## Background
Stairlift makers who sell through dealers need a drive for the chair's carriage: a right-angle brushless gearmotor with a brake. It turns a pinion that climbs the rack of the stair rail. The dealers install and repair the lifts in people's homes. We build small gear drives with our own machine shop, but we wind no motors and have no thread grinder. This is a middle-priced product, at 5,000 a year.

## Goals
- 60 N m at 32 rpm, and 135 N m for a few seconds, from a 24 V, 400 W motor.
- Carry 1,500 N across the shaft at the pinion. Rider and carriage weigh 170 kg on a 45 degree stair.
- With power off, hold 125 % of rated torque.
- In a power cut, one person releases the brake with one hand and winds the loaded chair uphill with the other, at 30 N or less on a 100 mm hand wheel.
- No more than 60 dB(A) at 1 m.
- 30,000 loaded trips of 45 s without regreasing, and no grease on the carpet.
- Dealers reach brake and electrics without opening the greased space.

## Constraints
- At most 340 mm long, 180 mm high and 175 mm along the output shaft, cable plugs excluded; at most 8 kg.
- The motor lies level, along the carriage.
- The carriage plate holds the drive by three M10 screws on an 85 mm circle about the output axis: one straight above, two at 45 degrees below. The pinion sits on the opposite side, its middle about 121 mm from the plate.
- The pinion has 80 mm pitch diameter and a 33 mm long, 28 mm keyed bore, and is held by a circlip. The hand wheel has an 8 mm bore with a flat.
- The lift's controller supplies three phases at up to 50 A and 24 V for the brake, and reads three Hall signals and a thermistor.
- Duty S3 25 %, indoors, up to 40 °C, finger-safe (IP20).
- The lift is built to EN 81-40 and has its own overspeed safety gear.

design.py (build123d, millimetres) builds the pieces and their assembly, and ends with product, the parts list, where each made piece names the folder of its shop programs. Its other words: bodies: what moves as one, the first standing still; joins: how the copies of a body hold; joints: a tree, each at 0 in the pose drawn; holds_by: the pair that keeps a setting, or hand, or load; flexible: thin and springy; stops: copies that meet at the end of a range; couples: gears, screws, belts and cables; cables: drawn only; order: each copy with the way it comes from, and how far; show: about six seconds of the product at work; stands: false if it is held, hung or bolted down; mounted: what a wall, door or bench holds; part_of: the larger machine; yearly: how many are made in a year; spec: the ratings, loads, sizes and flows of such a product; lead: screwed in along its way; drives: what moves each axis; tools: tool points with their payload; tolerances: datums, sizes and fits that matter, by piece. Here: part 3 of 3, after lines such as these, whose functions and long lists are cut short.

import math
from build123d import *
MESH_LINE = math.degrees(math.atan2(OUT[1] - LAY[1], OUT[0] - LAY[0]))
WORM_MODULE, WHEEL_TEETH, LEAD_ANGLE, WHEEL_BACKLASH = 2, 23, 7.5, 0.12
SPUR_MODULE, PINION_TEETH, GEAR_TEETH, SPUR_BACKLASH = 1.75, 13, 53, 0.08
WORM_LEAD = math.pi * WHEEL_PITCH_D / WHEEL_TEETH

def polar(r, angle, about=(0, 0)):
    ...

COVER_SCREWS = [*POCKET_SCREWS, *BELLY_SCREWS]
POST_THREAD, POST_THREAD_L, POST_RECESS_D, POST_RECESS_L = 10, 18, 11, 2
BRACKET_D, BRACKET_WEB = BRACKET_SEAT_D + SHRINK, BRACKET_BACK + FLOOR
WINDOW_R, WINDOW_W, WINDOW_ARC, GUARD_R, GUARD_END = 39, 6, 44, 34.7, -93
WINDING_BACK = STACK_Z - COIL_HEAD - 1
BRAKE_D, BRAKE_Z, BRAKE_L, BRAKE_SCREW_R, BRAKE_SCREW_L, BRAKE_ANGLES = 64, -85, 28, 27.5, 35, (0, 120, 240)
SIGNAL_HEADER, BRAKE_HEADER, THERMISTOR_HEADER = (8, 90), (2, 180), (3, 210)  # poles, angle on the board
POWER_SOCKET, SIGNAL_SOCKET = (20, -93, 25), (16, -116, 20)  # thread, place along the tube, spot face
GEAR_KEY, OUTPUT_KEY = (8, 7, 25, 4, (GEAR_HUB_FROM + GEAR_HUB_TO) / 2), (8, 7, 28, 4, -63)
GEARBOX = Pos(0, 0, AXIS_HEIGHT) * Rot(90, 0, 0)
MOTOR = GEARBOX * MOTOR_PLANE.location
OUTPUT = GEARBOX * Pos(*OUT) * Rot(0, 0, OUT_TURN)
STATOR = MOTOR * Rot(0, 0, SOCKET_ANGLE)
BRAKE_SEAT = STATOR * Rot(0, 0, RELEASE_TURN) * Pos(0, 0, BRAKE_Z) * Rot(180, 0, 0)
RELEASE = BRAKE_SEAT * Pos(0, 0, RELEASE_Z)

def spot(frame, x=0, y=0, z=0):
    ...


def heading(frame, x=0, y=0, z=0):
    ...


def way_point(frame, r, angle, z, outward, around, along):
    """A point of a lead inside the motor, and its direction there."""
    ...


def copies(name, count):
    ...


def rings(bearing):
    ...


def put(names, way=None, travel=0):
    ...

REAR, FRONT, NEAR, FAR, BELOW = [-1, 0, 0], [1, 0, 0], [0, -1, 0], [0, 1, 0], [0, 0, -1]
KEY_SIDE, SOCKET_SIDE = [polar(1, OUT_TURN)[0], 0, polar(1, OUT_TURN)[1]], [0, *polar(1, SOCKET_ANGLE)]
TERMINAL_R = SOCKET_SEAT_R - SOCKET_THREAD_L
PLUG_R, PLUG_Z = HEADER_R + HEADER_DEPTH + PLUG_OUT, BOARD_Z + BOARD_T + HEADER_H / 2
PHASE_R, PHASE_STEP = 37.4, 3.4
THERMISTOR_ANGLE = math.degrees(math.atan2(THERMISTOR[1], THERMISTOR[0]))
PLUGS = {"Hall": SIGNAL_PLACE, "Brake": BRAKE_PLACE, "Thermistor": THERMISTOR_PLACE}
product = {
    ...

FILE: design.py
    # The rotor drives the layshaft, and that the output; both are listed from the driven axis back
    "couples": [
        {"follows": "layshaft", "drive": "output", "ratio": -GEAR_TEETH / PINION_TEETH, "between": ["Layshaft-1", "Output gear-1"]},
        {"follows": "rotor", "drive": "layshaft", "ratio": WHEEL_TEETH, "between": ["Worm shaft-1", "Worm wheel-1"]},
    ],
    # At a friction of 0.08: 1.27 N m x 93.8 x 0.58 (worm 0.60, spur 0.97) = 69 N m, and 152 at the peak; 3000 rpm / 93.8 = 32 rpm, 0.13 m/s on a rack pinion of 80 mm.
    # The worm wheel takes 15 N m rated and 34 peak. To DIN 3996 its flanks bear 340 MPa rated (520 allowed), its roots 40 MPa of shear at the peak (100 allowed).
    "drives": [{"joint": "output", "by": ["Stator-1", "Rotor-1"], "rated": 60, "peak": 135, "speed": 190, "brake": True}],
    # Rider and carriage, 170 kg on a 45 degree stair, pull on the rack pinion with the weight of 120 kg, and ask 47 N m.
    "tools": [{"on": "Output shaft-1", "at": spot(OUTPUT, z=OUTPUT_KEY[4]), "payload_kg": 120}],
    # Rails, all from the lift's controller, which holds their fuses, and whose stop circuit cuts the bridge and drops the brake:
    #   24 V battery, three-phase bridge, 21 A rated and 46 A peak: power socket, three 4 mm2 leads, stator winding.
    #     The leads pass a window of the bracket and run a quarter turn round its guard, so that their crimped contacts latch into the fitted socket from behind.
    #   24 V brake output, 0.46 A: signal socket pins 7 and 8, eight-core cable, Hall board, brake plug, two 0.2 mm2 leads, brake coil.
    #   5 V sensor supply, 25 mA: signal socket pins 1 to 6, the same cable, Hall board (5 V, ground, Hall A, B and C, thermistor).
    #     The winding's thermistor reaches the board by a twin lead and a three-pole plug; at 130 C the controller stops the drive.
    "cables": [
        *[{"d": 3.2, "finish": f"{colour} rubber", "through": [
            way_point(STATOR, WINDOW_R, -90 + 15 * side, WINDING_BACK, 0, 0, -1),
            way_point(STATOR, PHASE_R + 1, -62 + 8 * side, POWER_SOCKET[1] + PHASE_STEP * side, 0, 1, 0),
            way_point(STATOR, PHASE_R, -12.5, POWER_SOCKET[1] + PHASE_STEP * side, 0, 1, 0),
            way_point(STATOR, TERMINAL_R, 0, POWER_SOCKET[1] + PHASE_STEP * side, 1, 0, 0)]} for side, colour in ((-1, "yellow"), (0, "green"), (1, "blue"))],
        *[{"d": 1.3, "finish": f"{colour} rubber", "through": [
            way_point(BRAKE_SEAT, BRAKE_D / 2, BRAKE_HEADER[1] + aside, PLUG_Z - 18, 1, 0, 0),
            way_point(BRAKE_SEAT, WINDOW_R, BRAKE_HEADER[1] + aside, PLUG_Z - 9, 0, 0, 1),
            way_point(BRAKE_SEAT, PLUG_R, BRAKE_HEADER[1] + aside, PLUG_Z, -1, 0, 0)]} for aside, colour in ((-2, "black"), (2, "red"))],
        {"d": 2, "finish": "white rubber", "through": [
            way_point(STATOR, WINDOW_R, THERMISTOR_ANGLE, WINDING_BACK, 0, 0, -1),
            way_point(BRAKE_SEAT, WINDOW_R + 2, THERMISTOR_HEADER[1], PLUG_Z - 11, 0, 0, 1),
            way_point(BRAKE_SEAT, PLUG_R, THERMISTOR_HEADER[1], PLUG_Z, -1, 0, 0)]},
        {"d": 3, "finish": "grey rubber", "through": [
            way_point(BRAKE_SEAT, PLUG_R, SIGNAL_HEADER[1], PLUG_Z, 1, 0, 0),
            way_point(STATOR, WINDOW_R + 1, -41, SIGNAL_SOCKET[1] - 5, 0, 1, 0.2),
            way_point(STATOR, PHASE_R, -12.5, SIGNAL_SOCKET[1] - 1, 0, 1, 0.15),
            way_point(STATOR, TERMINAL_R, 0, SIGNAL_SOCKET[1], 1, 0, 0)]},
    ],
    "order": [
        put("Gear case-1"),
        put("Needle bearing-1", REAR, 85),
        put("Worm seal-1", REAR, 30),
        put(copies("Dowel", 2), NEAR, 15),
        put("Lay shim-1", NEAR, 80),
        {"group": "layshaft", "steps": [
            put("Layshaft-1"), put("Wheel key-1", BELOW, 20), put("Worm wheel-1", FAR, 35), put("Circlip-2", FAR, 20),
            put(rings("Lay"), FAR, 15), put(rings("Pinion"), NEAR, 15)]},
        {"group": "output", "steps": [
            put("Output shaft-1"), put("Gear key-1", KEY_SIDE, 20), put("Output gear-1", NEAR, 55), put("Gear spacer-1", NEAR, 25),
            put(rings("Cap"), NEAR, 20), put(rings("Main"), FAR, 85), put("Seal sleeve-1", FAR, 70)]},
        {"group": "gears", "steps": [put("@layshaft"), put("@output", heading(GEARBOX, *polar(1, MESH_LINE)), 25)]},
        put("@gears", NEAR, 135),  # lowered together, in mesh: the gear lies between worm wheel and pinion bearing
        {"group": "worm", "steps": [put("Worm shaft-1"), put(rings("Front"), REAR, 155), put("Circlip-1", REAR, 145)]},
        {**put("@worm", REAR, 85), "lead": WORM_LEAD, "at": spot(MOTOR)},  # the worm screws itself into the wheel's throat
        put("Bearing retainer-1", REAR, 145),
        put(copies("Retainer screw", 3), REAR, 20),
        put("Output seal-1", FAR, 65),
        {"group": "cover", "steps": [put("Gear cover-1"), put("Pinion shim-1", FAR, 20)]},  # a dab of grease keeps the shim in its seat
        put("@cover", NEAR, 45),  # after 150 g of fluid gear grease and a bead of flange sealant, which are no pieces
        put(copies("Cover washer", len(COVER_SCREWS)), NEAR, 35),
        put(copies("Cover screw", len(COVER_SCREWS)), NEAR, 55),
        put("Breather-1", FAR, 15),
        put("Rotor key-1", FAR, 15),
        put("Rotor-1", REAR, 125),
        put("Rotor circlip-1", REAR, 85),
        put(rings("Rear"), REAR, 80),
        {"group": "stator", "steps": [
            put("Motor tube-1"), put("Bearing bracket-1", REAR, 65), put(["Stator-1", "Stator winding-1", "Winding thermistor-1"], FRONT, 85),
            put(copies("Stator screw", 2), SOCKET_SIDE, 15), put("Wave washer-1", FRONT, 85),  # a dab of grease keeps the washer in its seat
            put(["Power socket-1", "Signal socket-1"], SOCKET_SIDE, 15),
            put("Hand guard-1", heading(RELEASE, x=1), 15), put(copies("Guard screw", 2), heading(RELEASE, x=1), 20)]},
        put("@stator", REAR, 150),
        put(copies("Tie spacer", 2), REAR, 15),  # these two screws hold the tube, and stay in when the end shield comes off; red paint, which is no piece, then marks their heads
        put(copies("Tie washer", 4)[1::2], REAR, 15),
        put(copies("Tie lock washer", 4)[1::2], REAR, 15),
        put(copies("Tie screw", 4)[1::2], REAR, 150),
        {"put": ["Brake key-1"], "path": [heading(MOTOR, x=5), heading(MOTOR, z=-60)]},
        {"group": "brake", "steps": [put(["Brake-1", "Brake disc-1", "Brake stirrup-1"]), put("Slot shield-1", heading(RELEASE, x=1), 15)]},
        put("@brake", REAR, 65),
        put(copies("Brake screw", 3), REAR, 55),
        put("Release handle-1", heading(RELEASE, x=1), 25),
        put(copies("Standoff", 3), REAR, 25),
        {"group": "board", "steps": [put("Hall board-1"), put([f"{name} header-1" for name in PLUGS], REAR, 10)]},
        put("@board", REAR, 30),
        put(copies("Board screw", 3), REAR, 15),
        put("Encoder magnet-1", REAR, 25),
        *[{"put": [f"{name} plug-1"], "path": [heading(place, x=9), heading(place, z=15)]} for name, place in PLUGS.items()],
        put("End shield-1", REAR, 25),
        put(copies("Tie washer", 4)[::2], REAR, 15),
        put(copies("Tie lock washer", 4)[::2], REAR, 15),
        put(copies("Tie screw", 4)[::2], REAR, 150),
    ],
    "show": [{"move": {"output": 540}, "seconds": 3, "steady": True}, {"move": {"output": 0}, "seconds": 3, "steady": True}],
    "tolerances": {"Bearing bracket": {"features": [{"at": [0, BRACKET_D / 2, BRACKET_WEB], "size": "h7"}]}},
    "stands": False,
    "mounted": ["Gear cover-1"],
    "part_of": "stairlift carriage",
    "spec": {
        "grams": 7000,
        "volts": 24,
        "watts": 400,
        "mates": [["Gear cover-1", f"M{POST_THREAD}"]],
        "loads": [{"joint": "output", "newton_metres": 60}, {"on": "Output shaft-1", "newtons": 1500, "way": [-1, 0, -1], "at": spot(OUTPUT, z=OUTPUT_KEY[4])}],
    },
}
